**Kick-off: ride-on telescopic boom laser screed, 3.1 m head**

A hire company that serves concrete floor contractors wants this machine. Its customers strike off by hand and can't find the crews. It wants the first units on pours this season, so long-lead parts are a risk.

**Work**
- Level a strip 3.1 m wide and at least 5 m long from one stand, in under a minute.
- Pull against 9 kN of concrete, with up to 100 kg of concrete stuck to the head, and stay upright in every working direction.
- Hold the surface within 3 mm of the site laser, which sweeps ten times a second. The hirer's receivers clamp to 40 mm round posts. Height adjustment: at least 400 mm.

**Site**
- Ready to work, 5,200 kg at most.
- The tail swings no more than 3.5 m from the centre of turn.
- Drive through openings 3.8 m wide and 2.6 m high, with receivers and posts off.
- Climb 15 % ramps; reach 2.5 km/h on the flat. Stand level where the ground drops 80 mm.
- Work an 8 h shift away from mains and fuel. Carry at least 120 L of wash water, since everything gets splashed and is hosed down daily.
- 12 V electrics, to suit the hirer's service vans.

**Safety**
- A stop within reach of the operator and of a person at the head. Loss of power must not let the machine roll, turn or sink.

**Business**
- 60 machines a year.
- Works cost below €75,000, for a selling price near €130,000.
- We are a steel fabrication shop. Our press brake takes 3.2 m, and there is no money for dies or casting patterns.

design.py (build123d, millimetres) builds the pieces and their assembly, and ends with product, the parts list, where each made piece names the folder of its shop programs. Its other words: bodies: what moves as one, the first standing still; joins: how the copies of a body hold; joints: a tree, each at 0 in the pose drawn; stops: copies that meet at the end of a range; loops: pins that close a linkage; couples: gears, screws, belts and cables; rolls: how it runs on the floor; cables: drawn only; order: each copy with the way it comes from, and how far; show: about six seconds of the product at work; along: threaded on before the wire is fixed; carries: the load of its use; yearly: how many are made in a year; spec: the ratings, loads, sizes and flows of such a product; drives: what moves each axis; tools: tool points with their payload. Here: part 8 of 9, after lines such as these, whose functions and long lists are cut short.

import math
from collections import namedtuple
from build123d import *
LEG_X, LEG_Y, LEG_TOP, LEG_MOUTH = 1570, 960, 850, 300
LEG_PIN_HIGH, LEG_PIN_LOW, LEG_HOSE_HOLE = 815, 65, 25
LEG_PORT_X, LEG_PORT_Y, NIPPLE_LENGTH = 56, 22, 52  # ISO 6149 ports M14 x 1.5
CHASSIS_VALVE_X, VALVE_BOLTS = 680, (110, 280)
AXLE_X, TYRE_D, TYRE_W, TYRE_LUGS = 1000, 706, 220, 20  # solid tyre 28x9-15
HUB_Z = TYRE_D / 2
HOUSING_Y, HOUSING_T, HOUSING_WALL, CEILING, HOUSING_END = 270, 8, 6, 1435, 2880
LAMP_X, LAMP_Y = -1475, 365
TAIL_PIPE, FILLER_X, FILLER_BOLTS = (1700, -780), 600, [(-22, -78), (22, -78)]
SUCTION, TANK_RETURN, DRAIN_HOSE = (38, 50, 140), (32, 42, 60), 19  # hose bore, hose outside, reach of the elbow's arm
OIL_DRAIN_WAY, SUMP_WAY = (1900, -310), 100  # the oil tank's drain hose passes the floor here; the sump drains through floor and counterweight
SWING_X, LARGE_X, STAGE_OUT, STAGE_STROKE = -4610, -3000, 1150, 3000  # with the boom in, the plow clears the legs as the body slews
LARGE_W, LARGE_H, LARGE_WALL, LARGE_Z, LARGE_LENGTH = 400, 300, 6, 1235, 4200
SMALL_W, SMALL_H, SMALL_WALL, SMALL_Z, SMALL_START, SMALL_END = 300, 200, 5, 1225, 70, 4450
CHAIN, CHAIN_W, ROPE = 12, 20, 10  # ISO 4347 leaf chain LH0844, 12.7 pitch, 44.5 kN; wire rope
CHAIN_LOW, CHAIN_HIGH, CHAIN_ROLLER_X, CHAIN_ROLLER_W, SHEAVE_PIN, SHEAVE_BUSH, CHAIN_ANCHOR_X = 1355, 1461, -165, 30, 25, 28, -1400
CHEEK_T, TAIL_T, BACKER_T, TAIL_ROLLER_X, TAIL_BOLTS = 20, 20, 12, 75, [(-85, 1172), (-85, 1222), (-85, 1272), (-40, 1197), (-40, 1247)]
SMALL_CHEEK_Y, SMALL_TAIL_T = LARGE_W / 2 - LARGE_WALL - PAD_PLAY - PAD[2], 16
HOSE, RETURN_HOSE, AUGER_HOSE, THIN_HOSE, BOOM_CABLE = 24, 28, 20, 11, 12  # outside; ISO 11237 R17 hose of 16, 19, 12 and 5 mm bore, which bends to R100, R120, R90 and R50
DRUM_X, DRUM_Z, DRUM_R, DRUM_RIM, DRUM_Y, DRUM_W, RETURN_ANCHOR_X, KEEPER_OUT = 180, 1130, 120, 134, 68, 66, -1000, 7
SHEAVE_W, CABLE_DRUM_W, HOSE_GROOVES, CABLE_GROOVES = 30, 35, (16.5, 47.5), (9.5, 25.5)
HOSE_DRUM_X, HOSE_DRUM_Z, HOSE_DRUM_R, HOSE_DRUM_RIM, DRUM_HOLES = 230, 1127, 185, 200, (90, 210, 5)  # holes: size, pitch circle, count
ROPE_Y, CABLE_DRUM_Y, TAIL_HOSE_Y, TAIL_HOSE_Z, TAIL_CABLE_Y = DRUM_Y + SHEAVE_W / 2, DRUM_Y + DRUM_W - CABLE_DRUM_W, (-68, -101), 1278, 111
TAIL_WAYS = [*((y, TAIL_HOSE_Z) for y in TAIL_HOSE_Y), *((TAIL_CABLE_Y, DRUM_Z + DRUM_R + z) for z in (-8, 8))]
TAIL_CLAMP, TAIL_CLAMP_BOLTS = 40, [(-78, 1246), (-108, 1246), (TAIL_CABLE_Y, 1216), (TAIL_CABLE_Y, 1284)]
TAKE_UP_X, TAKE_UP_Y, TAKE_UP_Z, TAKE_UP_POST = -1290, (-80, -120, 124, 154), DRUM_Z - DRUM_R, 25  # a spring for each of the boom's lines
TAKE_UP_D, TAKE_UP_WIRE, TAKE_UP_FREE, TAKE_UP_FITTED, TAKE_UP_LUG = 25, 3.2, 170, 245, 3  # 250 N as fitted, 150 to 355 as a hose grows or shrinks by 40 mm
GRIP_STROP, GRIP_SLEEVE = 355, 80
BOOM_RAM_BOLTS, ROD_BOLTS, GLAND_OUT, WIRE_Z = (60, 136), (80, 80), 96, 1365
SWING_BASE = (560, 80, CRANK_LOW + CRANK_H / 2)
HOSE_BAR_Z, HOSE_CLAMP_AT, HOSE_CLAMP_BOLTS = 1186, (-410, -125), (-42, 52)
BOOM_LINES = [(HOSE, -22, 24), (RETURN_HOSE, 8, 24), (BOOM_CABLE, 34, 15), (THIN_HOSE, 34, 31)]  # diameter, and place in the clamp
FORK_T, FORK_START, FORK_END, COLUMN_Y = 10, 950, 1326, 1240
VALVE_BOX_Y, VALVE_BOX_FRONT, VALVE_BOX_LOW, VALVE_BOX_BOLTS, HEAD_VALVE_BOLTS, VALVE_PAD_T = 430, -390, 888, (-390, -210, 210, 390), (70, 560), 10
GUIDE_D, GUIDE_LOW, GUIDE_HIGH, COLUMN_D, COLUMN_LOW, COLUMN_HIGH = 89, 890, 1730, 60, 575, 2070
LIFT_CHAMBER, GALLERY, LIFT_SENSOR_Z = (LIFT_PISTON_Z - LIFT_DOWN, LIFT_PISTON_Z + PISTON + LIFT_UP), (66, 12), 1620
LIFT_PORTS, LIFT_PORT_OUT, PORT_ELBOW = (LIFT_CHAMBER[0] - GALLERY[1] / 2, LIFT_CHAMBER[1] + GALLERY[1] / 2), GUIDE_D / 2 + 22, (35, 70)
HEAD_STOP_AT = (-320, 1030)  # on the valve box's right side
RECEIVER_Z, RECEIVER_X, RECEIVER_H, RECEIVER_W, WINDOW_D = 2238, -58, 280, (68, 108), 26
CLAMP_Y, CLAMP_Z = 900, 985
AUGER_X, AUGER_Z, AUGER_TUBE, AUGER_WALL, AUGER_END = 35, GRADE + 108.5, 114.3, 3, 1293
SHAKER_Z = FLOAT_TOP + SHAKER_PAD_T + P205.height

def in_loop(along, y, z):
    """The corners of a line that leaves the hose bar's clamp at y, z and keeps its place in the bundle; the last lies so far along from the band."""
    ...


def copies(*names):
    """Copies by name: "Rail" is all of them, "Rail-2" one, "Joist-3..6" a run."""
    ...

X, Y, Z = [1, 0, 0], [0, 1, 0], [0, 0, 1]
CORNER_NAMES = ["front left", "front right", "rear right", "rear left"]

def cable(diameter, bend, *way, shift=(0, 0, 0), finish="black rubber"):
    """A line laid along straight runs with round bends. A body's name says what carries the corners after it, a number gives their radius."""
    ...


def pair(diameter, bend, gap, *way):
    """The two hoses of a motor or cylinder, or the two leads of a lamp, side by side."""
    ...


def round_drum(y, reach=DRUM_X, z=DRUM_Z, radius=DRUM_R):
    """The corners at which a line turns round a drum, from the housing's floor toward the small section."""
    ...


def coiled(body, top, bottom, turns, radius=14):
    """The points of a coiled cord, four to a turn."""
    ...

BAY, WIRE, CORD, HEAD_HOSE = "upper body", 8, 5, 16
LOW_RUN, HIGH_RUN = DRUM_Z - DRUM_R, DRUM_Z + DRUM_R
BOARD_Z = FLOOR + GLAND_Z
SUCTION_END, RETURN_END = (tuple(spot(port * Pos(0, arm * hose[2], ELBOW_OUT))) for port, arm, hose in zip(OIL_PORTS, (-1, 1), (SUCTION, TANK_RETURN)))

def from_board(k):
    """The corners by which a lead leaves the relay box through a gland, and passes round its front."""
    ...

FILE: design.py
# Supply: one 12 V rail, from the 100 Ah battery and the 60 A alternator through the isolator. The starter motor and the start relays hang on it directly, the relay board behind the battery's 50 A fuse.
# Relay board, 35 A in, in a sealed box: F1 5 A feeds the controller, screen, joystick, steering column, pedal, horn and reversing alarm (1 A), receivers, inclinometer, fuel sender, the legs' pressure switches in the
#   chassis valves, and the stroke, lift, slew, swing and steering sensors, which the key wakes. F2 15 A and K3 feed the cooler fan (10 A), F4 7.5 A and K4 both lamps (4.5 A); the controller switches both, and only with the key on.
# Start: the key's contacts are controller inputs, and the controller drives only the 0.2 A coils of the start relays. These feed the starter's solenoid (40 A to pull in, 10 A to hold, 4 mm2), the glow plugs (45 A, 10 mm2)
#   and the speed actuator (3.3 A), each through its own fuse and back by the engine's earth lead. It cranks only with pedal and joystick at rest. The actuator takes its speed over CAN: idle, or 2800 rpm for work.
# Stop: F3 25 A feeds all valve coils (2.5 A each, six at once) and the engine's stop solenoid through K1 and K2 in series. Each coil runs through its own contact of both stop buttons, on the console and, by four cores of
#   the boom cable, on the head's valve box. K1's is fed from the key, K2's from the controller, which reads both contacts at each start and refuses to run on a welded one.
# Seat switch: when the seat is left, the controller stops auger, vibrator and every other drive, and leaves only engine and washer on. Each starts again only on a new command from the seat.
# Travel: the pedal sets the proportional travel section, and the column's lever its direction. When the foot lifts, the counterbalance valves brake the wheels, and the spring brakes close.
# Drivers: the controller switches the main valves (slew, telescope, washer, chassis feed) through the cross harness. The chassis valves (legs, steering, wheels) have a CAN driver
#   behind the slip ring, the head valves (lifts, pitch, swing, auger, vibrator) one behind the boom cable. Each brake opens by oil in a line of its own; with the relays dropped they close and the lock valves hold.
# Balance: on its legs the machine has a margin of 1.3 or more with the boom fully out, up to 60 degrees off its length. From there the controller shortens the reach evenly, to 1 m less from 80 degrees on,
#   and won't slew on while the boom is out further. On its wheels the controller keeps the head within 3.4 m, and lets the body slew past 30 degrees only with the head 2.6 m out or more, where the boom
#   balances the counterweights; past 30 degrees it won't draw the boom in further, nor raise the legs outside these limits. The centre of mass then stays 300 mm, or 18 degrees of slope, inside rock pin and rear tyres.
# Room for the head, by the swing, lift and stroke sensors: it swings 3 degrees with the boom in, 10 from 0.1 m out, 30 from 0.6 m, and 45 left and 60 right from 1.2 m. It swings on to 75 only from 2.4 m, with both lifts
#   260 mm or more below their top, and they can't rise from there until it has swung back: the right pitch cylinder then passes 34 mm under the boom.
#   Where the plow faces a leg post, the controller keeps 0.5 m between them: the boom stays 0.5 m out with the head straight, and further out with it swung.
# Oil: the pump gives 78 l/min; levelling takes 70 of them (auger 40, vibrator 14, boom 14, lifts 2), travel 57. The lifts' proportional sections give 12 mm/s at most in automatic, 1.2 mm between two sweeps of the laser,
#   and less near grade; raising the head at 80 mm/s takes 12 l/min, with the auger off. The auger's relief holds a jam to 400 N m. The head's load signal comes back through the boom, and a shuttle in the main valves
#   passes the highest load to the pump. The boom's hoses run at 4.7 and 3.3 m/s, and lose 4 bar together; the suction runs at 1.15 m/s.
# Boom lines: each is clamped at the small section's tail and kept taut by its own spring, so that it sags 90 mm at most and touches only its drum. The boom cable has an aramid core that takes this pull.
# Each cord and harness carries its own return, and is drawn as one sheath round its cores
# Ties and clips along the hoses and cables, and their end fittings, are left off
CABLES = [
    # A leaf chain pulls the small section out, a rope draws it in; the stroke sensor's wire
    *cable(CHAIN, (CHAIN_HIGH - CHAIN_LOW) / 2, BAY, (CHAIN_ANCHOR_X - 95, 0, CHAIN_HIGH), "large section", *[(LARGE_X + CHAIN_ROLLER_X - (CHAIN_HIGH - CHAIN_LOW) / 2, 0, z) for z in (CHAIN_HIGH, CHAIN_LOW)],
           "small section", (SWING_X + SMALL_END - 95, 0, CHAIN_LOW), finish="blackened steel"),
    *cable(ROPE, DRUM_R, BAY, (RETURN_ANCHOR_X + 95, ROPE_Y, LOW_RUN), *round_drum(ROPE_Y), (SWING_X + SMALL_END + SMALL_TAIL_T + 95, ROPE_Y, HIGH_RUN), finish="blackened steel"),
    *cable(1, 0, BAY, (HOUSING_END - 85, 0, WIRE_Z), "large section", (LARGE_X + LARGE_LENGTH + TAIL_T, 0, WIRE_Z), finish="steel"),
    # Oil under the hood: suction, pressure, load signal, case drain, return through the cooler, washer motor
    *cable(SUCTION[1], 150, BAY, SUCTION_END, (SUCTION_END[0], -440, SUCTION_END[2]), (1350, -440, 1340), (1540, -640, 1219), (1695, -640, 1219)),
    *cable(24, 80, BAY, (1800, -584, 1219), (1800, -340, 1219), (865, -340, 1219), (865, -340, 1550), (865, 450, 1550), (700, 450, 1330), (-280, 555, 1330), (-280, 555, 1130)),
    *cable(THIN_HOSE, 60, BAY, (1800, -610, 1320), (1800, -305, 1320), (890, -305, 1320), (890, -305, 1550), (890, 480, 1550), (715, 480, 1360), (-320, 555, 1360), (-320, 555, 1130)),
    *cable(HEAD_HOSE, 60, BAY, (1860, -584, 1260), (1860, -335, 1260), (2220, -335, 1260), (2220, -335, 1632), (2220, 0, 1632), (2069, 0, 1632)),
    *cable(28, 85, BAY, (-320, 765, 1130), (-320, 765, 1260), (-450, 885, 1260), (-450, 885, 1080), (-625, 885, 1080)),
    *cable(TANK_RETURN[1], 125, BAY, (-625, 520, 1420), (-400, 460, 1420), (-120, 335, 1410), (1650, 335, 1410), (1880, 335, RETURN_END[2]), (RETURN_END[0], 335, RETURN_END[2]), RETURN_END),
    *cable(DRAIN_HOSE, 60, BAY, (2069, -150, 1481), (2140, -150, 1481), (2140, -298, 1481), (2140, -298, 1200), (*OIL_DRAIN_WAY, 1130), (*OIL_DRAIN_WAY, 930)),  # the tank's drain, with a cap
    *cable(THIN_HOSE, 45, BAY, (-300, 519, 1050), (-300, 480, 1050), (-230, 345, 1060), (-170, 345, 1370), (200, 300, 1370), (1880, 300, 1370), (1930, 300, 1632), (2041.5, 300, 1632), (2041.5, 35, 1632)),  # the motors' case drains
    *[line for x, y, z, end in ((-280, 765, 1230, 790), (-320, 695, 1260, 750)) for line in cable(THIN_HOSE, 50, BAY, (x, y, 1130), (x, y, z), (end, 640, z), (end, 640, 1139))],
    # Fuel: from the filler to the tank and the vent back, feed and return well clear of the exhaust; water to the washer
    *cable(38, 115, BAY, (FILLER_X, 80, 1470), (FILLER_X, 340, 1470), (640, 597, 1430), (831.5, 597, 1410), (831.5, 597, 1283)),
    *cable(THIN_HOSE, 50, BAY, (FILLER_X - 24, 50, 1485), (FILLER_X - 24, 330, 1485), (590, 660, 1475), (1250, 660, 1330), (1300, 609, 1286), (1355, 609, 1286)),
    *cable(10, 35, BAY, (1355, 585, 1286), (1280, 585, 1286), (944, 385, 1400), (944, 385, 1575), (944, -470, 1575), (944, -470, 1040), (944, -900, 1040), (2236, -900, 1075), (2236, -900, 1335), (2236, -840, 1335)),
    *cable(10, 35, BAY, (831.5, 447, 1063), (790, 447, 1063), (790, 385, 1120), (790, 385, 1280), (930, 385, 1400), (930, 385, 1575), (930, -470, 1575), (930, -470, 1040), (930, -915, 1040),
           (2250, -915, 1075), (2250, -915, 1350), (2250, -840, 1350)),
    *cable(19, 60, BAY, (2120, 610, 1079), (2020, 610, 1079), (2020, 312, 1079), (651, 312, 1089), (651, 540, 1089)),
    # Engine: coolant and exhaust
    *cable(34, 110, BAY, (2585, -560, 1520), (2610, -440, 1606), (2777, -430, 1606)),
    *cable(34, 110, BAY, (2615, -530, 1150), (2660, -495, 1066), (2777, -480, 1066)),
    *cable(48, 150, BAY, (2120, -490, 1494), (2030, -370, 1494), (1880, -370, 1494), (1790, -460, 1499), finish="blackened steel"),
    # Slew motor, boom cylinder and swivel
    *pair(HEAD_HOSE, 50, (0, 0, 24), BAY, (-205, 625, 1095), (-140, 670, 1250), (0, 690, 1250), (0, 588, 1250)),
    *pair(THIN_HOSE, 40, (0, 0, 24), BAY, (-235, 600, 1112), (-185, 585, 1150), (-140, 560, 1105), (-78, 535, 1105)),  # the slew brake and drain
    *pair(HEAD_HOSE, 55, (0, -14, 14), BAY, (-205, 555, 1090), (-130, 420, 1090), (-60, 310, 1300), (2700, 310, 1300), (2780, 365, 1300), (2926, 365, 1300), (2926, 0, 1330), (2926, 0, 1240)),
    *[line for d, x, y, z in ((HOSE, -985, -28, 1065), (HOSE, -955, -2, 1092), (THIN_HOSE, -930, 19, 1112)) for line in cable(  # pressure, return and drain
        d, 75, BAY, (-300, 520, z), (-300, 430 - y, z), (x, 430 - y, 1055), (x, 240, 1055), (x, 130, 942), (x, y, 942), (-45, y, 942))],
    # Battery, starter, alternator, relay board, controller and what they serve
    *cable(12, 50, BAY, (1158, -520, 1238), (1330, -520, 1260), (1500, -380, 1110), (2170, -380, 1110), (2170, -430, 1240), finish="red rubber"),
    *cable(12, 50, BAY, (1158, -760, 1238), (1330, -760, 1260), (1500, -890, 1120), (2300, -890, 1120), (2300, -750, 1120)),
    *cable(WIRE, 40, BAY, (2460, -460, 1349), (2350, -440, 1349), (2270, -460, 1280), finish="red rubber"),
    *cable(WIRE, 40, BAY, (1112, -560, 1150), (1000, -560, 1150), (780, -368, 1068), (380, -368, 1068), (242, -490, 1075), (242, -660, BOARD_Z), (242, -746, BOARD_Z), finish="red rubber"),
    *cable(WIRE, 40, BAY, (1112, -720, 1150), (1000, -720, 1150), (780, -380, 1068), (400, -380, 1068), (268, -500, 1075), (268, -660, BOARD_Z), (268, -746, BOARD_Z)),
    *cable(WIRE, 40, BAY, (-38, -585, 1055), (135, -585, 1055), (215, -346, 1032), (2300, -346, 1032), (2330, -346, 1200), (2330, -510, 1200)),  # stop solenoid, CAN to the speed actuator, oil and heat switches
    *cable(WIRE, 40, BAY, (1112, -600, 1180), (1040, -600, 1180), (960, -760, 1065), (884, -760, 1065), finish="red rubber"),  # start relays: 16 mm2 from the isolator
    *cable(CORD, 25, BAY, (-38, -640, 1060), (95, -640, 1060), (150, -500, 1095), (330, -390, 1064), (620, -390, 1064), (700, -780, 1050), (796, -780, 1050)),  # their coils
    *cable(6, 30, BAY, (840, -720, 1035), (840, -366, 1032), (2305, -366, 1032), (2305, -366, 1259), (2305, -475, 1259), (2270, -475, 1259), finish="red rubber"),  # starter solenoid, 4 mm2
    *cable(WIRE, 40, BAY, (884, -820, 1065), (1000, -870, 1085), (1950, -870, 1160), (2040, -870, 1300), (2040, -810, 1350), (2095, -810, 1350), finish="red rubber"),  # glow plugs, 10 mm2, and speed actuator
    *cable(CORD, 25, BAY, (-785, -400, 1040), (-785, -312, 1040), (-485, -312, 1027), (45, -312, 1027), (45, -578, 1027), (-38, -578, 1035)),  # pedal
    *cable(CORD, 25, BAY, (-100, -672, 1050), (-100, -795, 1050)),  # horn and reversing alarm
    *cable(CORD, 25, BAY, (-885, -586, 1050), (-885, -302, 1035), (30, -302, 1035), (30, -592, 1035), (-38, -592, 1035)),  # steering column
    *cable(CORD, 18, BAY, (2908, 0, WIRE_Z), (2932, 0, WIRE_Z), (2932, 365, WIRE_Z), (2780, 365, 1340), (2700, 295, 1340), (-60, 295, 1340), (-175, 765, 1085), (-205, 765, 1085)),  # stroke sensor
    *[line for k in (2, 3, 4) for line in cable(WIRE, 26, BAY, *from_board(k), (from_board(k)[-1][0], -590 - 10 * k, BOARD_Z), (-38, -590 - 10 * k, BOARD_Z))],  # logic, signals and stop chain, valves
    *cable(3, 20, BAY, (-875, -120, 1709), (-875, -120, 1600), (-790, -60, 1600), (-757, -60, 1635)),  # antenna
    *cable(14, 50, BAY, (-38, -570, 1044), (120, -570, 1044), (200, -332, 1050), (740, -332, 1050), (740, -340, 1505), (740, 440, 1508), (600, 410, 1260), (-205, 410, 1260), (-205, 695, 1200), (-205, 695, 1100)),
    *cable(WIRE, 26, BAY, *from_board(0), (150, -420, 1062), (215, -352, 1056), (756, -352, 1056), (756, -352, 1505), (756, 420, 1508), (620, 392, 1275), (-480, 392, 1275), (-480, 700, 1239), (-540, 700, 1239)),  # cooler fan
    *cable(CORD, 25, BAY, (-205, 765, 1100), (-170, 790, 1300), (1400, 790, 1340), (1400, 597, 1340), (1400, 597, 1298)),  # fuel sender
    *cable(WIRE, 40, BAY, (-395, 695, 1085), (-520, 470, 1085), (-905, 470, 1055), (-905, 240, 1055), (-905, 130, 942), (-905, 34, 942), (-45, 34, 942)),
    *cable(WIRE, 30, BAY, (-38, -600, 1044), (10, -600, 1044), (10, -320, 1060), (-480, -320, 1060), (-480, -300, 1473), (-390, -310, 1473), (-390, -215, 1473), (-390, -215, 1640)),
    *cable(CORD, 20, BAY, (-390, -206, 1645), (-340, -140, 1600), (-290, -140, 1600), (-290, -180, 1640)),
    *cable(CORD, 20, BAY, (-290, -205, 1630), (-290, -205, 1590), (-190, -215, 1590), (-190, -215, 1640)),
    *cable(CORD, 25, BAY, (-385, -215, 1640), (-390, -110, 1473), (-390, -20, 1473), (-500, -20, 1473), (-500, -195, 1473), (-590, -195, 1473), (-590, -80, 1473), (-700, -80, 1560), (-710, -80, 1613)),
    *cable(CORD, 25, BAY, (-100, -600, 1072), (-100, -600, 1342)),
    *[line for side in (-1, 1) for line in pair(3, 25, (2.4, 2.4, 2.4), BAY, *from_board(1), (60, -420, 1072), (0, -304, 1072), (-490, -304, 1072), (-490, -290, 1456), (-490, side * 200, 1456),
                                                (-700, side * 200, 1453), (-1380, side * 200, 1453), (-1400, side * (LAMP_Y - 7.5), 1510), (LAMP_X + 24, side * (LAMP_Y - 7.5), 1510))],  # lamps: live and return
    # Chassis: swivel to valves
    *[line for x, z in ((20, 535), (-20, 507)) for line in cable(HOSE, 75, "chassis", (x, 0, 615), (x, 0, z), (CHASSIS_VALVE_X - x, 0, z), (CHASSIS_VALVE_X - x, 0, 654))],
    *cable(THIN_HOSE, 35, "chassis", (0, -45, 615), (0, -45, 575), (560, -132, 575), (590, -132, 680)),
    *cable(WIRE, 40, "chassis", (0, 50, 615), (0, 50, 575), (560, 132, 575), (590, 132, 680)),
]
GROOVES = [*(-DRUM_Y - y for y in HOSE_GROOVES), *(CABLE_DRUM_Y + y for y in CABLE_GROOVES)]
DRUM_WAYS = [(HOSE_DRUM_X, HOSE_DRUM_Z, HOSE_DRUM_R)] * 2 + [(DRUM_X, DRUM_Z, DRUM_R)] * 2
GRIP_X = TAKE_UP_X + TAKE_UP_FITTED + GRIP_STROP
for (d, held_y, held_z), y, drum, grip, tail, x, k in zip(BOOM_LINES, GROOVES, DRUM_WAYS, TAKE_UP_Y, TAIL_WAYS, (-820, -860, -785, -760), (0, 1.4, 2.5, 3.2)):  # through the boom: pressure, return, cable and load signal, then over the carrier into the valve box
    z, clamp, loop = 1207 + 20 * k, (HOSE_CLAMP_AT[1] + held_y, HOSE_BAR_Z + 6 + held_z), [tuple(corner) for corner in in_loop(0, held_y, held_z)]
    CABLES += cable(d, DRUM_R, BAY, (-395, 555 + 35 * k, 1085), (-480, 500 + 10 * k, 1085), (-480, 385 - 22 * k, 1045), (x, 385 - 22 * k, 1045), (x, min(grip + 170, 250), 1045), min(GRIP_X - x, 130), (x, grip, TAKE_UP_Z),
                    (GRIP_X + GRIP_SLEEVE + 20, grip, TAKE_UP_Z), *round_drum(y, *drum), 400, (SWING_X + SMALL_END + SMALL_TAIL_T + TAIL_CLAMP + 20, *tail), (-3150, *tail), (-3800, -100, z), 120, (-4520, -100, z), (-4660, -210, z),
                    (-4880, *clamp), *loop[:2], 130, loop[2], 600, loop[3], 170, loop[4], "carrier", 250, *[tuple(in_loop(along, held_y, held_z)[-1]) for along in (-15, 15, 130)], (-4745, -540, 925 + 22 * k), (-4745, -236, 955 + 22 * k))
# A steel band round the loop keeps its lines together
CABLES += cable(6, 18, "carrier", *[tuple(in_loop(1.5 * k - 12, y, z)[-1]) for k, (y, z) in enumerate([(-38, 6), (47, 3), (47, 44), (-38, 42)] * 4)], finish="zinc steel")
for k, (end, side) in enumerate(((-1, -1), (-1, 1), (1, 1), (1, -1))):  # legs and wheel motors
    port = CHASSIS_VALVE_X + 20 * end
    out = [(port, side * 88, 659), (port, side * 88, 570), (620 + 50 * end, side * 300, 570), (620 + 50 * end, side * 480, 570)]
    for j in (-1, 1):
        CABLES += cable(THIN_HOSE, 50, "chassis", *[(x + 4 * j, y + 2 * j, z + 5 * j) for x, y, z in (*out, (620 + 200 * end, side * 470, 750), (end * 1488, side * 470, 750), (end * 1488, side * 760, 760))],
                        (end * (1380 - 8 * j), side * (LEG_Y + j * LEG_PORT_Y - 60), LEG_PIN_HIGH), *[(end * x, side * (LEG_Y + j * LEG_PORT_Y), LEG_PIN_HIGH) for x in (1380 - 8 * j, LEG_X - LEG_PORT_X - NIPPLE_LENGTH)])
    for d, gap, drop in ((HEAD_HOSE, (10, 0, 16), 0), (THIN_HOSE, (8, 0, 11), 30)):  # the motor's two hoses; its brake and drain
        CABLES += pair(d, 60, gap, "chassis", (port - drop * end / 3, side * (132 - drop / 2), 662), (port - drop * end / 3, side * (132 - drop / 2), 545 - drop), (560, side * 250, 545 - drop), (end * 430, side * 330, 545 - drop),
                       (end * 480, side * 520, 470 - drop), f"{CORNER_NAMES[k]} knuckle", (end * 780, side * 620, HUB_Z + 20 - drop), (end * (AXLE_X - 62), side * 620, HUB_Z + 10 - drop))
for end, name in ((-1, "front"), (1, "rear")):  # steering cylinders and their sensors
    for d, x, y, port, z in ((THIN_HOSE, 849, 99, CHASSIS_VALVE_X - 20, 323), (THIN_HOSE, 846, 299, CHASSIS_VALVE_X + 20, 323), (CORD, 849, 130, CHASSIS_VALVE_X - 10, 312)):
        CABLES += cable(d, 60, "chassis", (port, -end * 44, 654), (port, -end * 44, 520), *[(0, y, 500)] * (end < 0), (end * 770, -end * y, 440), f"{name} steering barrel", (end * x, -end * y, 400), (end * x, -end * y, z))
for d, z, x, y in ((THIN_HOSE, 1212, -4106, 39), (THIN_HOSE, 1238, -4336, 42), (CORD, 1225, -4200, 50)):  # swing cylinder and its sensor
    CABLES += cable(d, 40, "carrier", (-4802 if d == CORD else -4817, 120, z - 240), (-4870, 120, z - 240), (-4870, 300, z - 260), (-4740, 380, z - 260), (-4740, 520, z - 260), (-4800, 480, z),
                    "small section", (-4900, -20, z), (-4690, -68, z), (x, -68, z), "swing barrel", (x, y, SWING_BASE[2]))
for k, (side, name) in enumerate(((-1, "left"), (1, "right"))):
    def under_beam(y, x):
        return ["carrier", (-4817, side * y, 970), (-4870, side * y, 970), (-4860, side * 260, 915), (-4740, side * 340, 915), (-4520, side * 440, 915), (x, side * 600, 990), (x, side * 880, 1010)]

    for j, (x, z) in enumerate(((-4317, 1080), (-4335, 1023))):  # pitch cylinder
        arch = [(-4580 + 14 * j, -900, 1350), (-4450 - 15 * j, -1170, 1390)] if side < 0 else [(-4500, 900, 1170), (-4720, 1060, 1390 - 20 * j), (-4770 + 15 * j, 1300, 1350), (-4500, 1360, 1230)]
        CABLES += cable(THIN_HOSE, 220, *under_beam(40, -4505 + 14 * j), *arch, f"{name} pitch barrel", (x - 70, side * COLUMN_Y, z + 22), (x, side * COLUMN_Y, z))
    port, elbow = side * (COLUMN_Y - LIFT_PORT_OUT), side * (COLUMN_Y - LIFT_PORT_OUT - PORT_ELBOW[0])  # lift cylinder: upper port, lower port, position sensor
    CABLES += cable(THIN_HOSE, 60, *under_beam(120, -4475), (-4470, side * 1020, 1130), f"{name} guide", (SWING_X, elbow, 1300), (SWING_X, elbow, LIFT_PORTS[1] - PORT_ELBOW[1]))
    CABLES += cable(THIN_HOSE, 60, *under_beam(120, -4461)[:-1], (-4461, side * 880, LIFT_PORTS[0]), (SWING_X, side * 1020, LIFT_PORTS[0]), f"{name} guide", (SWING_X, port, LIFT_PORTS[0]))
    CABLES += cable(CORD, 40, *under_beam(200, -4438), (-4462, side * 1100, 1150), f"{name} guide", (-4567, side * 1180, 1300), (-4567, side * 1180, 1500), 20,
                    (-4515, side * 1215, LIFT_SENSOR_Z - 40), (-4515, side * COLUMN_Y, LIFT_SENSOR_Z), (SWING_X + GUIDE_D / 2 + 16, side * COLUMN_Y, LIFT_SENSOR_Z))
    plug = (SWING_X + RECEIVER_X, side * COLUMN_Y + 18, RECEIVER_Z - RECEIVER_H / 2 - 30)
    cord = cable(CORD, 40, *under_beam(200, -4445), (-4470, side * 1100, 1150), f"{name} guide", (-4575, side * 1180, 1300), (-4575, side * 1180, 1560), (-4615, side * 1178, 1690))[0]
    cord["through"] += [*coiled(f"{name} column", (-4630, side * 1178, 1720), (-4660, side * 1190, 1940), 12), [f"{name} column", list(plug), Z]]
    CABLES.append(cord)
for j, (x, y) in enumerate(((AUGER_X - 6, -1552), (AUGER_X + 14, -1590))):  # auger motor, with slack for the lowest lift
    z = CLAMP_Z - 17 + 34 * j
    CABLES += cable(AUGER_HOSE, 400, "carrier", (-4817, -200, z), (-4880, -200, z), (-4880, -320, z), (-4711, -380, z), (-4711, -1000, z), (-4900 - 16 * j, -1340 - 14 * j, 980 + 30 * j), "head",
                    (-5060 - 20 * j, -1540 - 22 * j, 650 - 10 * j), (SWING_X + x, y, 560 + 16 * j), (SWING_X + x, y, AUGER_Z + 100))
    CABLES += cable(HEAD_HOSE, 400, "carrier", (-4817, 200, z), (-4880, 200, z), (-4880, 320, z), (-4711, 380, z), (-4711, 1100, z), (-4850, 1450, 1000 + 18 * j), (-5030 - 18 * j, 1490, 760), "head",
                    (-4960, 1460 - 30 * j, 520), (-4832, 1460 - 30 * j, 480), (-4832, 1460 - 30 * j, SHAKER_Z + 44))  # vibrator motor
CABLES += cable(CORD, 150, "carrier", (-4817, 40, 1010), (-4860, 40, 1010), (-4850, 260, 905), (-4740, 340, 900), (-4640, 700, 920), (-4760, 950, 700), "head", (-4660, 900, 485), (-4660, 962, 485))  # inclinometer
CABLES += cable(CORD, 40, "carrier", (SWING_X + HEAD_STOP_AT[0], VALVE_BOX_Y - 50, HEAD_STOP_AT[1]), (SWING_X + HEAD_STOP_AT[0], 120, HEAD_STOP_AT[1]), (-4870, 120, 1010), (-4817, 120, 1010))  # the head's stop button

# ---- Order of assembly

# Screws and plain nuts go on with thread locker. The boom's tip and tail are tacked up on their own tubes, so that they fit them.

WAYS = {"+x": X, "-x": [-1, 0, 0], "+y": Y, "-y": [0, -1, 0], "+z": Z, "-z": [0, 0, -1]}


def put(way, travel, *names, via=()):
    """One step: the copies, or a group ("@name"), come from this way; via: the further moves that lead out from there. Without a way it is the first."""
    step = {"put": list(names) if names[0][0] == "@" else copies(*names)}
    if via:
        step["path"] = [[far * v for v in WAYS.get(move, move)] for move, far in ((way, travel), *via)]
    elif way:
        step.update({"from": list(WAYS.get(way, way)), "travel": travel})
    return step


def group(name, first, *steps):
    return {"group": name, "steps": [put(None, 0, *first), *steps]}


ORDER = [
    group("rear axle", ["Axle side-3"], put("+z", 110, "Axle floor-2"), put("+z", 20, "Axle side-4"), put("+z", 20, "Axle bulkhead-3..4"), put("-x", 160, "Rock tube-2"),
          put("+z", 20, "Axle top-3..4"), put("+z", 30, "Kingpin lug-5", "Kingpin lug-7"), put("+y", 20, "Kingpin lug-6"), put("-y", 20, "Kingpin lug-8"),
          put("+z", 40, "Steering bracket-2")),
    group("front left leg cap", ["Leg lid-1"], put("-x", 20, "Leg band-1")),
    group("front right leg cap", ["Leg lid-2"], put("-x", 20, "Leg band-2")),
    group("rear right leg cap", ["Leg lid-3"], put("-x", 20, "Leg band-3")),
    group("rear left leg cap", ["Leg lid-4"], put("-x", 20, "Leg band-4")),
    group("chassis frame", ["Rail-1"], put("+z", 20, "Cross member-1"), put("+z", 20, "Rail-2"), put("+z", 20, "Cross member-2"), put("+z", 20, "End beam"),
          put("+y", 1730, "Step backer"), put("+z", 20, "Axle hanger"), put("-y", 70, "Rock stop-1"), put("+y", 70, "Rock stop-2"), put("-y", 20, "@rear axle"),
          put("+z", 110, "Seat brace"), put("+z", 20, "Chassis deck"), put("+z", 30, "Ring seat"), put("+z", 20, "Leg housing"), put("-x", 20, "Leg gusset-1..2"), put("+x", 20, "Leg gusset-3..4"),
          put("-z", 60, "Leg collar-1", "Leg collar-4..5", "Leg collar-8"), put("+z", 60, "Leg collar-2..3", "Leg collar-6..7"), put("+z", 60, "@front left leg cap"),
          put("+z", 60, "@front right leg cap"), put("+z", 60, "@rear right leg cap"), put("+z", 60, "@rear left leg cap")),
    group("front axle weldment", ["Axle side-1"], put("+z", 110, "Axle floor-1"), put("+z", 20, "Axle side-2"), put("+z", 20, "Axle bulkhead-1..2"),
          put("+x", 160, "Rock tube-1"), put("+z", 20, "Axle top-1..2"), put("+z", 30, "Kingpin lug-1", "Kingpin lug-3"), put("-y", 20, "Kingpin lug-2"),
          put("+y", 20, "Kingpin lug-4"), put("+z", 40, "Steering bracket-1")),
    group("front axle", ["@front axle weldment"], put("-x", 60, "Rock bush-1"), put("+x", 60, "Rock bush-2")),
    group("front left knuckle weldment", ["Motor plate-1"], put("+z", 40, "Knuckle plate-1"), put("-x", 20, "Steering arm-1")),
    group("front left knuckle", ["@front left knuckle weldment"], put("+z", 40, "Kingpin bush-1"), put("-z", 40, "Kingpin bush-2"),
          put("-y", 240, "Wheel motor-1", "Wheel hub-1"), put("-y", 60, "Wheel motor bolt-1..4")),
    group("front right knuckle weldment", ["Motor plate-2"], put("+z", 40, "Knuckle plate-2"), put("-x", 20, "Steering arm-2")),
    group("front right knuckle", ["@front right knuckle weldment"], put("+z", 40, "Kingpin bush-3"), put("-z", 40, "Kingpin bush-4"),
          put("+y", 240, "Wheel motor-2", "Wheel hub-2"), put("+y", 60, "Wheel motor bolt-5..8")),
    group("rear right knuckle weldment", ["Motor plate-3"], put("+z", 40, "Knuckle plate-3"), put("-x", 20, "Steering arm-3")),
    group("rear right knuckle", ["@rear right knuckle weldment"], put("+z", 40, "Kingpin bush-5"), put("-z", 40, "Kingpin bush-6"),
          put("+y", 240, "Wheel motor-3", "Wheel hub-3"), put("+y", 60, "Wheel motor bolt-9..12")),
    group("rear left knuckle weldment", ["Motor plate-4"], put("+z", 40, "Knuckle plate-4"), put("-x", 20, "Steering arm-4")),
    group("rear left knuckle", ["@rear left knuckle weldment"], put("+z", 40, "Kingpin bush-7"), put("-z", 40, "Kingpin bush-8"),
          put("-y", 240, "Wheel motor-4", "Wheel hub-4"), put("-y", 60, "Wheel motor bolt-13..16")),
    group("front left leg weldment", ["Foot-1"], put("+z", 20, "Inner leg-1")),
    group("front left leg", ["@front left leg weldment"], put("-x", 20, "Leg pad-1..2"), put("+x", 20, "Leg pad-3..4"), put("-y", 20, "Leg pad-5..6"), put("+y", 20, "Leg pad-7..8"),
          put("+z", 560, "Leg cylinder barrel-1", "Leg cylinder rod-1"), put("-y", 160, "Leg foot pin-1"),
          put("+y", 20, "Leg foot clip-1")),
    group("front right leg weldment", ["Foot-2"], put("+z", 20, "Inner leg-2")),
    group("front right leg", ["@front right leg weldment"], put("-x", 20, "Leg pad-9..10"), put("+x", 20, "Leg pad-11..12"), put("-y", 20, "Leg pad-13..14"), put("+y", 20, "Leg pad-15..16"),
          put("+z", 560, "Leg cylinder barrel-2", "Leg cylinder rod-2"), put("+y", 160, "Leg foot pin-2"),
          put("-y", 20, "Leg foot clip-2")),
    group("rear right leg weldment", ["Foot-3"], put("+z", 20, "Inner leg-3")),
    group("rear right leg", ["@rear right leg weldment"], put("+x", 20, "Leg pad-17..18"), put("-x", 20, "Leg pad-19..20"), put("+y", 20, "Leg pad-21..22"), put("-y", 20, "Leg pad-23..24"),
          put("+z", 560, "Leg cylinder barrel-3", "Leg cylinder rod-3"), put("+y", 160, "Leg foot pin-3"),
          put("-y", 20, "Leg foot clip-3")),
    group("rear left leg weldment", ["Foot-4"], put("+z", 20, "Inner leg-4")),
    group("rear left leg", ["@rear left leg weldment"], put("+x", 20, "Leg pad-25..26"), put("-x", 20, "Leg pad-27..28"), put("+y", 20, "Leg pad-29..30"), put("-y", 20, "Leg pad-31..32"),
          put("+z", 560, "Leg cylinder barrel-4", "Leg cylinder rod-4"), put("-y", 160, "Leg foot pin-4"),
          put("+y", 20, "Leg foot clip-4")),
    group("front step", ["Step rung-1"], put("+z", 20, "Step hanger-1..2")),
    group("rear step", ["Step rung-2"], put("+z", 20, "Step hanger-3..4")),
    group("upper frame", ["Turntable"], put("-x", 20, "Pinion guard"), put("+z", 20, "Housing floor"), put("+z", 20, "Return anchor"), put("+z", 80, "Anchor rib"), put("+z", 20, "Take up post"),
          put("+z", 50, "Nose bed"), put("+z", 110, "Nose pedestal"), put("+z", 80, "Left housing side"), put("+z", 80, "Right housing side"),
          put("+z", 80, "Pad packer"), put("+z", 30, "Roof track"), put("+z", 20, "Housing roof"), put("+z", 620, "Nose flange"), put("+z", 20, "Nose rib"),
          put("+z", 20, "Lamp shelf"), put("+z", 50, "Rope anchor"), put("+z", 20, "End lug"), put("+z", 110, "Joist-1..12"), put("+x", 60, "Joist-13..14"),
          put("+z", 110, "Sill-1"), put("+x", 20, "Right floor"), put("+y", 40, "Tapping plate-25", "Tapping plate-27"), put("-x", 20, "Sill-2"),
          put("+z", 30, "Sill lug"), put("+z", 110, "Sill cap"), put("+x", 20, "Left floor"),
          put("-z", 20, "Tapping plate-1..10", "Tapping plate-13..24", "Tapping plate-26", "Tapping plate-28..40"),
          put("+x", 60, "Tapping plate-11..12"), put("-z", 20, "Heavy tapping plate"), put("-z", 30, "Weight pad"), put("+z", 20, "Rail post"),
          put("+z", 20, "Rail foot"), put("+z", 90, "Hand rail")),
    group("upper chain end", ["Chain end-1"], put("+x", 30, "Rope lock nut-1")),
    group("lower rope end", ["Rope end-1"], put("-x", 30, "Rope lock nut-2")),
    group("large section", ["Large tube"], put("-x", 20, "Large track"), put("+z", 20, "Top strap"), put("+x", 90, "Tail backer"), put("+z", 20, "Collar cheek"),
          put("+z", 30, "Collar bed"), put("+z", 100, "Collar pedestal"), put("+z", 30, "Collar bridge"), put("-z", 130, "Collar tie"), put("+z", 440, "Collar flange"),
          put("+z", 110, "Sheave lug")),
    group("chain roller", ["Chain roller"], put("-y", 40, "Sheave bush")),
    group("small section weldment", ["Small tube"], put("-x", 20, "Small track"), put("-x", 110, "Tip backer"), put("-x", 50, "Top backer"),
          put("+z", 20, "Small tail plate"), put("+z", 20, "Small tail cheek"), put("+z", 80, "Stud boss-3..4")),
    group("pulled chain end", ["Chain end-2"], put("+x", 30, "Rope lock nut-3")),
    group("returned rope end", ["Rope end-2"], put("-x", 30, "Rope lock nut-4")),
    group("small section", ["@small section weldment"], put("-x", 80, "@pulled chain end"), put("+x", 80, "@returned rope end"),
          put("+x", 130, "Tail hose clamp", "Tail cable clamp"), put("+x", 130, "Boom clamp bolt-3..6"),
          put("-y", 110, "Roller stud-7", "Roller-7"), put("+y", 110, "Roller stud-8", "Roller-8"), put("+y", 30, "Roller nut-7", via=[("+z", 200)]),
          put("-y", 30, "Roller nut-8", via=[("+z", 200)]), put("+x", 90, "Wear pad-11..12"), put("+y", 60, "Pad bolt-9..10", via=[("+x", 200)]),
          put("-y", 60, "Pad bolt-11..12", via=[("+x", 200)])),
    group("boom", ["@large section"], put("-y", 20, "Grease plug-1..7"), put("+y", 20, "Grease plug-8..14"),
          put("+y", 110, "Roller stud-3", "Roller-3", via=[("-x", 200)]), put("-y", 110, "Roller stud-4", "Roller-4", via=[("-x", 200)]), put("-y", 30, "Roller nut-3"),
          put("+y", 30, "Roller nut-4"), put("+y", 60, "Wear pad-5", via=[("-x", 200)]), put("-y", 60, "Wear pad-6", via=[("-x", 200)]), put("-x", 90, "Wear pad-7..8"),
          put("-y", 60, "Collar pad screw-1..2"), put("+y", 60, "Collar pad screw-3..4"), put("+z", 60, "Pad bolt-1..4"), put("+z", 20, "@chain roller"),
          put("-y", 80, "Sheave pin"), put("+y", 20, "Sheave clip"), put("+x", 5750, "@small section")),
    *[group(f"take up {k}", [grip], put("+z", 20, f"Take up spring-{k}"), put("+z", 30, f"Take up bolt-{k + 4}"), put("-z", 20, f"Keeper nut-{k + 2}"))
      for k, grip in enumerate(copies("Hose grip", "Cable grip"), 1)],
    group("tail weldment", ["Tail plate"], put("+z", 120, "Drum lug"), put("+z", 20, "Tail cheek"), put("+z", 80, "Stud boss-1..2")),
    group("tail", ["@tail weldment"], put("+x", 3140, "Boom cylinder barrel", "Boom cylinder rod"), put("+x", 70, "Barrel screw-1", via=[("-z", 200)]),
          put("+x", 70, "Barrel screw-2", via=[("+z", 200)]), put("+x", 70, "Barrel screw-3", via=[("-z", 200)]), put("+x", 70, "Barrel screw-4", via=[("+z", 200)]),
          put("+z", 70, "Wear pad-9..10"), put("+y", 43, "Pad bolt-5..6", via=[("+z", 200)]), put("-y", 43, "Pad bolt-7..8", via=[("+z", 200)]), put("+z", 20, "Drum"),
          put("+z", 20, "Rope sheave"), put("+z", 20, "Cable drum"), put("-y", 120, "Keeper bolt-1"), put("+y", 120, "Keeper bolt-2"), put("+y", 30, "Keeper nut-1"), put("-y", 30, "Keeper nut-2"),
          put("-y", 110, "Drum pin-1"), put("+y", 110, "Drum pin-2"), put("+y", 20, "Drum clip-1", via=[("+z", 200)]), put("-y", 20, "Drum clip-2", via=[("+z", 200)]),
          put("-y", 110, "Roller stud-5", "Roller-5"), put("+y", 110, "Roller stud-6", "Roller-6"), put("+y", 30, "Roller nut-5", via=[("+z", 200)]),
          put("-y", 30, "Roller nut-6", via=[("+z", 200)])),
    group("end plate", ["End plate"], put("-x", 130, "Stroke sensor"), put("+x", 50, "Sensor bolt")),
    group("power pack", ["Engine"], put("-x", 150, "Pump"), put("-x", 60, "Pump screw")),
    group("oil tank", ["Tank floor-1"], put("+z", 20, "Oil tank wall"), put("-x", 30, "Tank boss-1..2", "Large tank boss-1"), put("+x", 30, "Tank boss-3..4", "Large tank boss-2"),
          put("+z", 20, "Tank baffle-1"), put("+z", 240, "Tank shell-1"), put("+z", 30, "Tank boss-9")),
    group("oil tank with fittings", ["@oil tank"], put("+z", 170, "Breather"), put("-x", 500, "Suction pipe"), put("-x", 40, "Tank plug-1..2"), put("+x", 90, "Oil stub"), put("+x", 90, "Drain tee", "Drain cock")),
    group("fuel tank", ["Tank floor-2"], put("+z", 20, "Tank wall"), put("-x", 30, "Tank boss-5..6"), put("+x", 30, "Tank boss-7..8"),
          put("+z", 20, "Tank baffle-2"), put("+z", 240, "Tank shell-2"), put("+z", 30, "Tank boss-10")),
    group("fuel tank with fittings", ["@fuel tank"], put("-x", 90, "Tank fitting"), put("+x", 40, "Tank plug-3..4"), put("+z", 240, "Fuel sender"), put("-x", 100, "Fuel elbow")),
    group("hood shell", ["Left roof"], put("+z", 20, "Middle roof"), put("+z", 20, "Right roof"), put("+y", 20, "Hood cheek"), put("-y", 50, "Left edge tube"),
          put("+y", 50, "Right edge tube"), put("-y", 20, "Left side panel"), put("+y", 20, "Right side panel"), put("-z", 700, "Cooler bulkhead"), put("+z", 700, "Seat box side"),
          put("+z", 700, "Seat box top"), put("+y", 50, "Seat bearer"), put("-z", 20, "Hood foot"), put("-z", 90, "Door stop"), put("+z", 20, "Armrest shell"),
          put("+z", 20, "Armrest side")),
    group("door magnet 1", ["Door magnet-1"], put("+y", 30, "Magnet nut-1")),
    group("door magnet 2", ["Door magnet-2"], put("+y", 30, "Magnet nut-3")),
    group("door magnet 3", ["Door magnet-3"], put("+y", 30, "Magnet nut-5")),
    group("door magnet 4", ["Door magnet-4"], put("-y", 30, "Magnet nut-7")),
    group("door magnet 5", ["Door magnet-5"], put("-y", 30, "Magnet nut-9")),

    group("door magnet 6", ["Door magnet-6"], put("-y", 30, "Magnet nut-11")),
    group("hood", ["@hood shell"], put("-y", 90, "@door magnet 1"), put("-y", 90, "@door magnet 2"), put("-y", 90, "@door magnet 3"), put("+y", 90, "@door magnet 4"),
          put("+y", 90, "@door magnet 5"), put("+y", 90, "@door magnet 6"), put("+y", 30, "Magnet nut-2"),
          put("+y", 30, "Magnet nut-4", "Magnet nut-6", via=[("-z", 400)]), put("-y", 30, "Magnet nut-8", "Magnet nut-10", "Magnet nut-12", via=[("-z", 400)]),
          put("-y", 20, "Door-1"), put("+y", 20, "Door-2"), put("-y", 20, "Vent door-1"), put("+y", 20, "Vent door-2..3"), put("-y", 20, "Seat door"),
          put("-y", 30, "Door hinge-1", "Door leaf-1"), put("-y", 30, "Door hinge-2", "Door leaf-2"), put("-y", 30, "Door hinge-3", "Door leaf-3"),
          put("-y", 30, "Door hinge-4", "Door leaf-4"), put("-y", 30, "Door hinge-5", "Door leaf-5"), put("-y", 30, "Door hinge-6", "Door leaf-6"),
          put("+y", 30, "Door hinge-7", "Door leaf-7"), put("+y", 30, "Door hinge-8", "Door leaf-8"), put("+y", 30, "Door hinge-9", "Door leaf-9"),
          put("+y", 30, "Door hinge-10", "Door leaf-10"), put("+y", 30, "Door hinge-11", "Door leaf-11"), put("+y", 30, "Door hinge-12", "Door leaf-12"),
          put("+y", 30, "Hinge screw-1..4", via=[("-z", 300)]), put("+y", 100, "Hinge screw-5..12", via=[("-z", 500)]),
          put("-y", 30, "Hinge screw-13..16", via=[("-z", 500)]), put("-y", 100, "Hinge screw-17..24", via=[("-z", 500)]),
          put("+y", 30, "Leaf screw-1..12", via=[("-z", 500)]), put("-y", 30, "Leaf screw-13..24", via=[("-z", 500)]), put("-y", 50, "Door pull-1..3"),
          put("+y", 50, "Door pull-4..7"), put("+z", 20, "Seat"), put("-z", 40, "Seat bolt"), put("-z", 20, "Service nut"), put("+z", 20, "Service cover"), put("+z", 30, "Wing screw")),
    group("screen box weldment", ["Screen box shell"], put("+z", 20, "Screen box side")),
    group("screen box", ["@screen box weldment"], put((0.4116, 0.0, 0.9114), 70, "Screen"), put((0.4116, 0.0, 0.9114), 40, "Screen screw"),
          put((-0.4116, 0.0, -0.9114), 20, "Screen nut"), put("+z", 130, "Antenna"), put("-z", 20, "Antenna nut"), put("-y", 20, "Console grommet-1"),
          put("+y", 20, "Console grommet-2")),
    group("console weldment", ["Console shell"], put("+z", 20, "Console side")),
    group("console", ["@console weldment"], put("+z", 80, "Joystick"), put("+z", 30, "Joystick screw"), put("-z", 20, "Joystick nut"), put("+z", 100, "Stop button-1"),
          put("+z", 100, "Key switch"), put("-z", 20, "Panel nut-1..2"), put("-y", 20, "Console grommet-3"), put("+y", 20, "Console grommet-4")),
    group("tip weldment", ["Tip bottom"], put("+z", 30, "Tip sleeve"), put("+z", 20, "Tip cheek"), put("+z", 30, "Tip tongue"), put("+z", 20, "Hose bar"),
          put("+z", 30, "Tip top"), put("+z", 50, "Tip boss")),
    group("crank weldment", ["Swing crank-1"], put("+z", 60, "Crank web"), put("+z", 30, "Swing crank-2")),
    group("swing cylinder", ["@crank weldment"], put("+x", 130, "Swing barrel", "Swing rod"), put("+z", 100, "Crank pin"), put("-z", 20, "Crank pin clip")),
    group("boom tip", ["@tip weldment"], put("+z", 50, "Upper swing bush"), put("-z", 40, "Lower swing bush"), put("-x", 20, "@swing cylinder"),
          put("+z", 170, "Swing pin"), put("-z", 20, "Swing clip"), put("+z", 60, "Boom hose clamp"), put("+z", 70, "Boom clamp bolt-1..2")),
    group("carrier weldment", ["Carrier beam"], put("+z", 160, "Carrier hub"), put("+z", 110, "Valve pad"), put("+z", 20, "Carrier cap"), put("+z", 20, "Fork plate"),
          put("+z", 20, "Fork end")),
    group("valve box", ["Valve box shell"], put("+z", 20, "Valve box side", "Valve box stop side"), put("+y", 100, "Stop button-2"), put("-y", 50, "Panel nut-3", via=[("+x", 400)])),
    group("carrier", ["@carrier weldment"], put("+z", 170, "Swing shaft"), put("-x", 180, "Hub pin"), put("+x", 20, "Hub clip"),
          put("-x", 130, "Head valves"), put("-x", 40, "Head valve bolt"), put("+z", 220, "@valve box"),
          put("+z", 30, "Valve box bolt"), put("-x", 50, "Hose clamp"), put("-x", 60, "Hose clamp bolt")),
    group("left foot", ["Foot block-1"], put("+z", 20, "Pitch arm-1..2")),
    group("right foot", ["Foot block-2"], put("+z", 20, "Pitch arm-3..4")),
    group("head frame", ["Head beam"], put("-z", 60, "Beam belly"), put("+z", 50, "Pitch lug"), put("+z", 120, "Cover rib"), put("-x", 20, "Rib tab-1..8"), put("-y", 20, "Rib tab-9..16"), put("+x", 50, "Shelf gusset"),
          put("-x", 20, "Bearing shelf-1"), put("+z", 20, "Head end", "Open head end"), put("+z", 30, "Hanger top"), put("-x", 30, "Hanger web", "Short hanger web"), put("+z", 20, "Hanger plate", "Open hanger plate"),
          put("+y", 340, "Bearing arm"), put("+y", 20, "Bearing hanger"), put("-z", 20, "Bearing shelf-2")),
    group("auger weldment", ["Auger tube"], put("-y", 1460, "Auger flight-1"), put("+y", 1460, "Auger flight-2"), put("-y", 30, "Auger stub-1"),
          put("+y", 30, "Auger stub-2")),
    group("auger", ["@auger weldment"], put("-y", 60, "Auger bearing-1", "Auger bearing ring-1"), put("+y", 60, "Auger bearing-2", "Auger bearing ring-2"),
          put("+x", 20, "Auger key"), put("-y", 90, "Auger sleeve"), put("-x", 30, "Sleeve screw")),
    group("plow", ["Plow tube"], put("-x", 60, "Plow blade"), put("+x", 90, "Blade rib"), put("+z", 20, "Plow end")),
    group("left cover", ["Head cover-1"], put("+x", 20, "Cover nut-1..4"), put("-z", 20, "Cover nut-9..12")),
    group("right cover", ["Head cover-2"], put("+x", 20, "Cover nut-5..8"), put("-z", 20, "Cover nut-13..16")),
    group("float beam", ["Float sole"], put("+z", 90, "Float tube"), put("+z", 30, "Shaker pad"), put("+z", 110, "Shaker bracket"), put("+z", 20, "Float end"),
          put("+z", 20, "Float strap"), put("-x", 20, "Float lug")),
    group("eccentric shaft", ["Eccentric shaft"], put("-y", 50, "Shaker bearing-3", "Shaker bearing ring-3"), put("-y", 40, "Eccentric weight-2"),
          put("+y", 40, "Eccentric weight-3"), put("-y", 50, "Shaker bearing-2", "Shaker bearing ring-2"), put("+y", 50, "Shaker bearing-4", "Shaker bearing ring-4"),
          put("-y", 40, "Eccentric weight-1"), put("+y", 40, "Eccentric weight-4"), put("-y", 50, "Shaker bearing-1", "Shaker bearing ring-1"),
          put("+y", 50, "Shaker bearing-5", "Shaker bearing ring-5"), put("+z", 30, "Weight screw"), put("+y", 80, "Shaker coupling")),
    group("float", ["@float beam"], put("-x", 30, "Strap nut"), put("-x", 60, "Strap bolt"), put("+z", 20, "@eccentric shaft"), put("+z", 50, "Shaker bearing bolt"),
          put("+y", 55, "Shaker motor", "Shaker motor shaft", via=[("+z", 200)]), put("+y", 40, "Shaker motor screw", via=[("+z", 200)]),
          put("-y", 70, "Float mount-1..2"), put("+y", 70, "Float mount-3..4")),
    group("head", ["@head frame"], put("-z", 60, "@auger"), put("-z", 50, "Auger bearing bolt"), put("-y", 60, "Auger motor", "Auger motor shaft"),
          put("-y", 45, "Auger motor screw-1", via=[("+z", 200)]), put("-y", 60, "Auger motor screw-2", via=[("-x", 200)]), put("+z", 20, "@plow"), put("+z", 200, "Plow shim"),
          put("-y", 20, "Plow washer-1..4"), put("+y", 20, "Plow washer-5..8"), put("-y", 50, "Plow bolt-1..4"), put("+y", 50, "Plow bolt-5..8"),
          put("-z", 100, "@left cover"), put("-z", 100, "@right cover"), put("-x", 30, "Cover bolt-1..8"), put("+z", 30, "Cover bolt-9..16"), put("-z", 160, "@float"), put("-y", 20, "Mount washer-1..2"),
          put("+y", 20, "Mount washer-3..4"), put("-y", 50, "Mount bolt-1..2"), put("+y", 50, "Mount bolt-3..4"), put("+z", 80, "Tilt sensor"),
          put("+z", 30, "Tilt sensor bolt")),
    put(None, 0, "@chassis frame"), put("-y", 20, "@front axle"), put("-x", 200, "Rock pin"), put("+x", 20, "Rock clip", via=[("-y", 200)]),
    put("-y", 80, "@front left knuckle"), put("+y", 80, "@front right knuckle"), put("+y", 80, "@rear right knuckle"), put("-y", 80, "@rear left knuckle"),
    put("+z", 80, "Kingpin-1", "Kingpin-3", "Kingpin-5", "Kingpin-7"), put("-z", 80, "Kingpin-2", "Kingpin-4", "Kingpin-6", "Kingpin-8"),
    put("-z", 10, "Kingpin clip-1", via=[("-x", 200)]), put("+z", 10, "Kingpin clip-2", via=[("-x", 200)]), put("-z", 10, "Kingpin clip-3", via=[("-x", 200)]),
    put("+z", 10, "Kingpin clip-4", via=[("-x", 200)]), put("-z", 10, "Kingpin clip-5", via=[("-x", 2200)]), put("+z", 10, "Kingpin clip-6", via=[("-x", 2200)]),
    put("-z", 10, "Kingpin clip-7", via=[("-x", 2200)]), put("+z", 10, "Kingpin clip-8", via=[("-x", 2200)]),
    put("+x", 150, "Steering barrel-1", "Steering rod-1", via=[("-y", 200)]), put("-x", 150, "Steering barrel-2", "Steering rod-2", via=[("-y", 200)]),
    put("-z", 80, "Steering base screw"), put("+z", 80, "Steering rod screw"), put("-y", 20, "Tie rod"), put("+z", 80, "Tie rod screw"),
    put("-z", 30, "Steering nut-1..3", "Steering nut-5..7"), put("+z", 30, "Steering nut-4", "Steering nut-8"),
    put("-z", 220, "Chassis valves", via=[("-y", 200)]), put("+z", 40, "Chassis valve bolt"), put("+z", 200, "Swivel body", "Swivel spool"),
    put("+z", 60, "Swivel bolt"), put("-z", 30, "Swivel nut"), put("+z", 100, "Ring gear", "Inner ring"), put("+z", 110, "Outer ring screw"),
    put("-z", 560, "@front left leg"), put("-z", 560, "@front right leg"), put("-z", 560, "@rear right leg"), put("-z", 560, "@rear left leg"),
    put("-y", 190, "Leg top pin-1", "Leg top pin-4"), put("+y", 190, "Leg top pin-2..3"), put("+y", 20, "Leg top clip-1", via=[("+z", 200)]),
    put("-y", 20, "Leg top clip-2..3", via=[("+z", 200)]), put("+y", 20, "Leg top clip-4", via=[("+z", 200)]), put("+x", 30, "Leg grommet-1..4", via=[("+z", 200)]),
    put("-x", 30, "Leg grommet-5..8", via=[("+z", 200)]), put("+x", 50, "Leg nipple-1..4", via=[("+z", 200)]), put("-x", 50, "Leg nipple-5..8", via=[("+z", 200)]),
    put("-y", 150, "Rim-1", "Tyre-1"), put("+y", 150, "Rim-2", "Tyre-2"), put("+y", 150, "Rim-3", "Tyre-3"),
    put("-y", 150, "Rim-4", "Tyre-4"), put("-y", 50, "Wheel bolt-1..6", "Wheel bolt-19..24"), put("+y", 50, "Wheel bolt-7..18"),
    put("-y", 20, "Wheel cover-1", "Wheel cover-4"), put("+y", 20, "Wheel cover-2..3"), put("-y", 30, "Wheel cover screw-1..6", "Wheel cover screw-19..24"),
    put("+y", 30, "Wheel cover screw-7..18"), put("+z", 20, "@front step"), put("+z", 20, "@rear step"), put("-x", 50, "Step bolt-1..2"),
    put("+x", 50, "Step bolt-3..4"), put("+z", 80, "@upper frame"), put("-z", 120, "Inner ring screw"), put("+z", 220, "Slew drive", "Slew pinion"),
    put("+z", 70, "Slew drive screw"), put("-z", 90, "Counterweight"), put("+z", 70, "Counterweight bolt"), put("+z", 20, "Rear weight"), put("-z", 60, "Rear weight bolt"),
    put("+y", 110, "Roller stud-1", "Roller-1", via=[("+z", 200), ("-x", 400)]), put("-y", 220, "Roller stud-2", "Roller-2", via=[("+z", 200), ("-x", 400)]), put("-y", 30, "Roller nut-1"),
    put("+y", 30, "Roller nut-2"), put("+y", 100, "Wear pad-1", via=[("-x", 300)]), put("-y", 100, "Wear pad-2", via=[("-x", 300)]),
    put("-z", 100, "Wear pad-3..4", via=[("-x", 300)]), put("-y", 70, "Nose pad bolt-1..2"), put("+y", 70, "Nose pad bolt-3..4"),
    put("+z", 50, "Roof pad bolt"), put("-x", 80, "@upper chain end"), put("+x", 80, "@lower rope end"),
    put("+x", 50, "Rope nut-1", via=[("+z", 400)]), put("-x", 50, "Rope nut-2", via=[("+z", 200), ("-x", 900)]),
    *[put("+z", 150, f"@take up {k}", via=[("-x", 1200)]) for k in range(1, 5)], put("+z", 150, "Take up bolt-1..4", via=[("-x", 600)]),
    put("-x", 2850, "@boom"), put("+x", 3120, "@tail"), put("-y", 20, "Tail washer-1..5"), put("+y", 20, "Tail washer-6..10"), put("-y", 60, "Tail bolt-1..5"),
    put("+y", 60, "Tail bolt-6..10"), put("-x", 4300, "Boom stay"), put("-x", 30, "Stay nut-1"), put("+x", 30, "Stay nut-2"), put("+x", 70, "@end plate"),
    put("+x", 60, "End plate bolt"), put("+x", 60, "Rod bolt"), put("+z", 80, "Engine mount"), put("+z", 40, "@power pack"), put("+z", 30, "Engine nut-1"),
    put("+z", 30, "Engine nut-2", via=[("-x", 300)]), put("+z", 30, "Engine nut-3"), put("+z", 30, "Engine nut-4", via=[("-x", 800)]), put("+z", 70, "Controller"),
    put("+x", 120, "Radiator"), put("+z", 240, "Fan guard-1"), put("-z", 60, "Fan guard-2", via=[("-y", 500)]),
    put("-x", 12, "Guard bolt-1..2", via=[("+z", 200)]), put("-x", 12, "Guard bolt-3..4", via=[("-y", 500)]), put("-x", 40, "Silencer", via=[("-y", 400)]), put("+z", 20, "Battery"), put("+z", 20, "Oil cooler"), put("+z", 130, "Main valves"),
    put("+z", 20, "Washer pump"), put("+z", 20, "Water tank"), put("-y", 20, "Floor mat"), put("+z", 590, "Steering column", "Steering wheel"),
    put("+z", 40, "Unit bolt-1..2", via=[("-x", 200)]), put("+z", 40, "Unit bolt-3..12"), put("+z", 40, "Unit bolt-13..16", via=[("-x", 2800)]),
    put("+z", 40, "Unit bolt-17..36"),
    put("+z", 450, "Pedal base", "Pedal treadle"), put("+z", 450, "Guard bolt-5..8"), put("+z", 70, "Horn", "Start relays"), put("+z", 90, "Guard bolt-9..12"), put("+z", 450, "Floor grommet"),
    put("+z", 20, "@oil tank with fittings"), put("+z", 20, "@fuel tank with fittings"), put("+z", 30, "Oil tank bolt"),
    put("+z", 40, "Fuel tank bolt"), put("+z", 20, "Relay box"), put("+z", 90, "Board standoff"), put("+z", 70, "Relay board"), put("+z", 70, "Board screw"),
    put("+z", 20, "Box lid"), put("+z", 30, "Lid screw"), put("+z", 860, "@hood"),
    put("-z", 40, "Hood bolt-1"), put("-z", 150, "Hood bolt-2", via=[("-x", 200)]), put("-z", 40, "Hood bolt-3..5"), put("-z", 150, "Hood bolt-6", via=[("-x", 200)]),
    put("-z", 40, "Hood bolt-7..8"), put("+z", 110, "Fuel filler"), put("+z", 30, "Filler bolt"), put("+z", 20, "Work lamp"),
    put("-z", 50, "Lamp bolt", via=[("-x", 200)]), put("+z", 20, "@screen box"), put("+z", 20, "@console"), put("+z", 30, "Console bolt"), put("-x", 540, "@boom tip"),
    put("-y", 20, "Tip washer-1..3"), put("+y", 20, "Tip washer-4..6"), put("+z", 20, "Tip washer-7..8"), put("-y", 50, "Tip bolt-1..3"), put("+y", 50, "Tip bolt-4..6"),
    put("+z", 60, "Tip top bolt"), put("+z", 20, "Clip screw"), put("-x", 200, "Crank collar"), put("-z", 300, "@carrier"), put("+z", 30, "Swing cap"), put("+z", 70, "Swing cap screw"), put("-x", 200, "Crank collar screw"),
    put("+z", 20, "Left guide", "Left column"), put("+z", 20, "Right guide", "Right column"), put("-x", 60, "Trunnion cap-1", "Trunnion cap-3"),
    put("+x", 60, "Trunnion cap-2", "Trunnion cap-4"), put("-x", 40, "Trunnion bolt-1..6", "Trunnion bolt-13..18"),
    put("+x", 40, "Trunnion bolt-7..12", "Trunnion bolt-19..24"), put("-z", 50, "@left foot"), put("-z", 50, "@right foot"), put("-z", 80, "Column bolt"), put("-x", 60, "Foot bolt"),
    put((0.9552, 0.0, -0.296), 120, "Pitch barrel-1", "Pitch rod-1"), put((0.9552, 0.0, -0.296), 120, "Pitch barrel-2", "Pitch rod-2"), put("-y", 50, "Arm cap-1"),
    put("+y", 50, "Arm cap-2", via=[("+z", 200)]), put("-y", 50, "Arm cap-3", via=[("+z", 200)]), put("+y", 50, "Arm cap-4"), put("-y", 40, "Arm cap bolt-1..4"),
    put("+y", 40, "Arm cap bolt-5..8", via=[("+z", 200)]), put("-y", 40, "Arm cap bolt-9..12", via=[("+z", 200)]), put("+y", 40, "Arm cap bolt-13..16"),
    put("-z", 30, "@head"), put("+y", 180, "Pitch pin-1..2", via=[("-x", 200)]), put("-y", 450, "Pitch pin-3..4", via=[("-x", 200)]),
    put("-y", 20, "Pitch clip-1..2", via=[("+z", 200)]), put("+y", 20, "Pitch clip-3..4", via=[("+z", 200)]), put("+z", 70, "Mast collar"),
    put("+y", 20, "Collar screw-1", via=[("+z", 200)]), put("+y", 20, "Collar screw-2"), put("+z", 240, "Mast"), put("+x", 90, "Mast lever"),
    put("+z", 520, "Receiver-1", "Receiver window-1..4"), put("+z", 520, "Receiver-2", "Receiver window-5..8"), put("+z", 30, "Mast plug"), put("+y", 30, "Port elbow-1"), put("-y", 30, "Port elbow-2"),
]


def legs(travel):
    return {f"{corner} leg": travel for corner in CORNER_NAMES}


def lifts(travel):
    return {"left lift": travel, "right lift": travel}
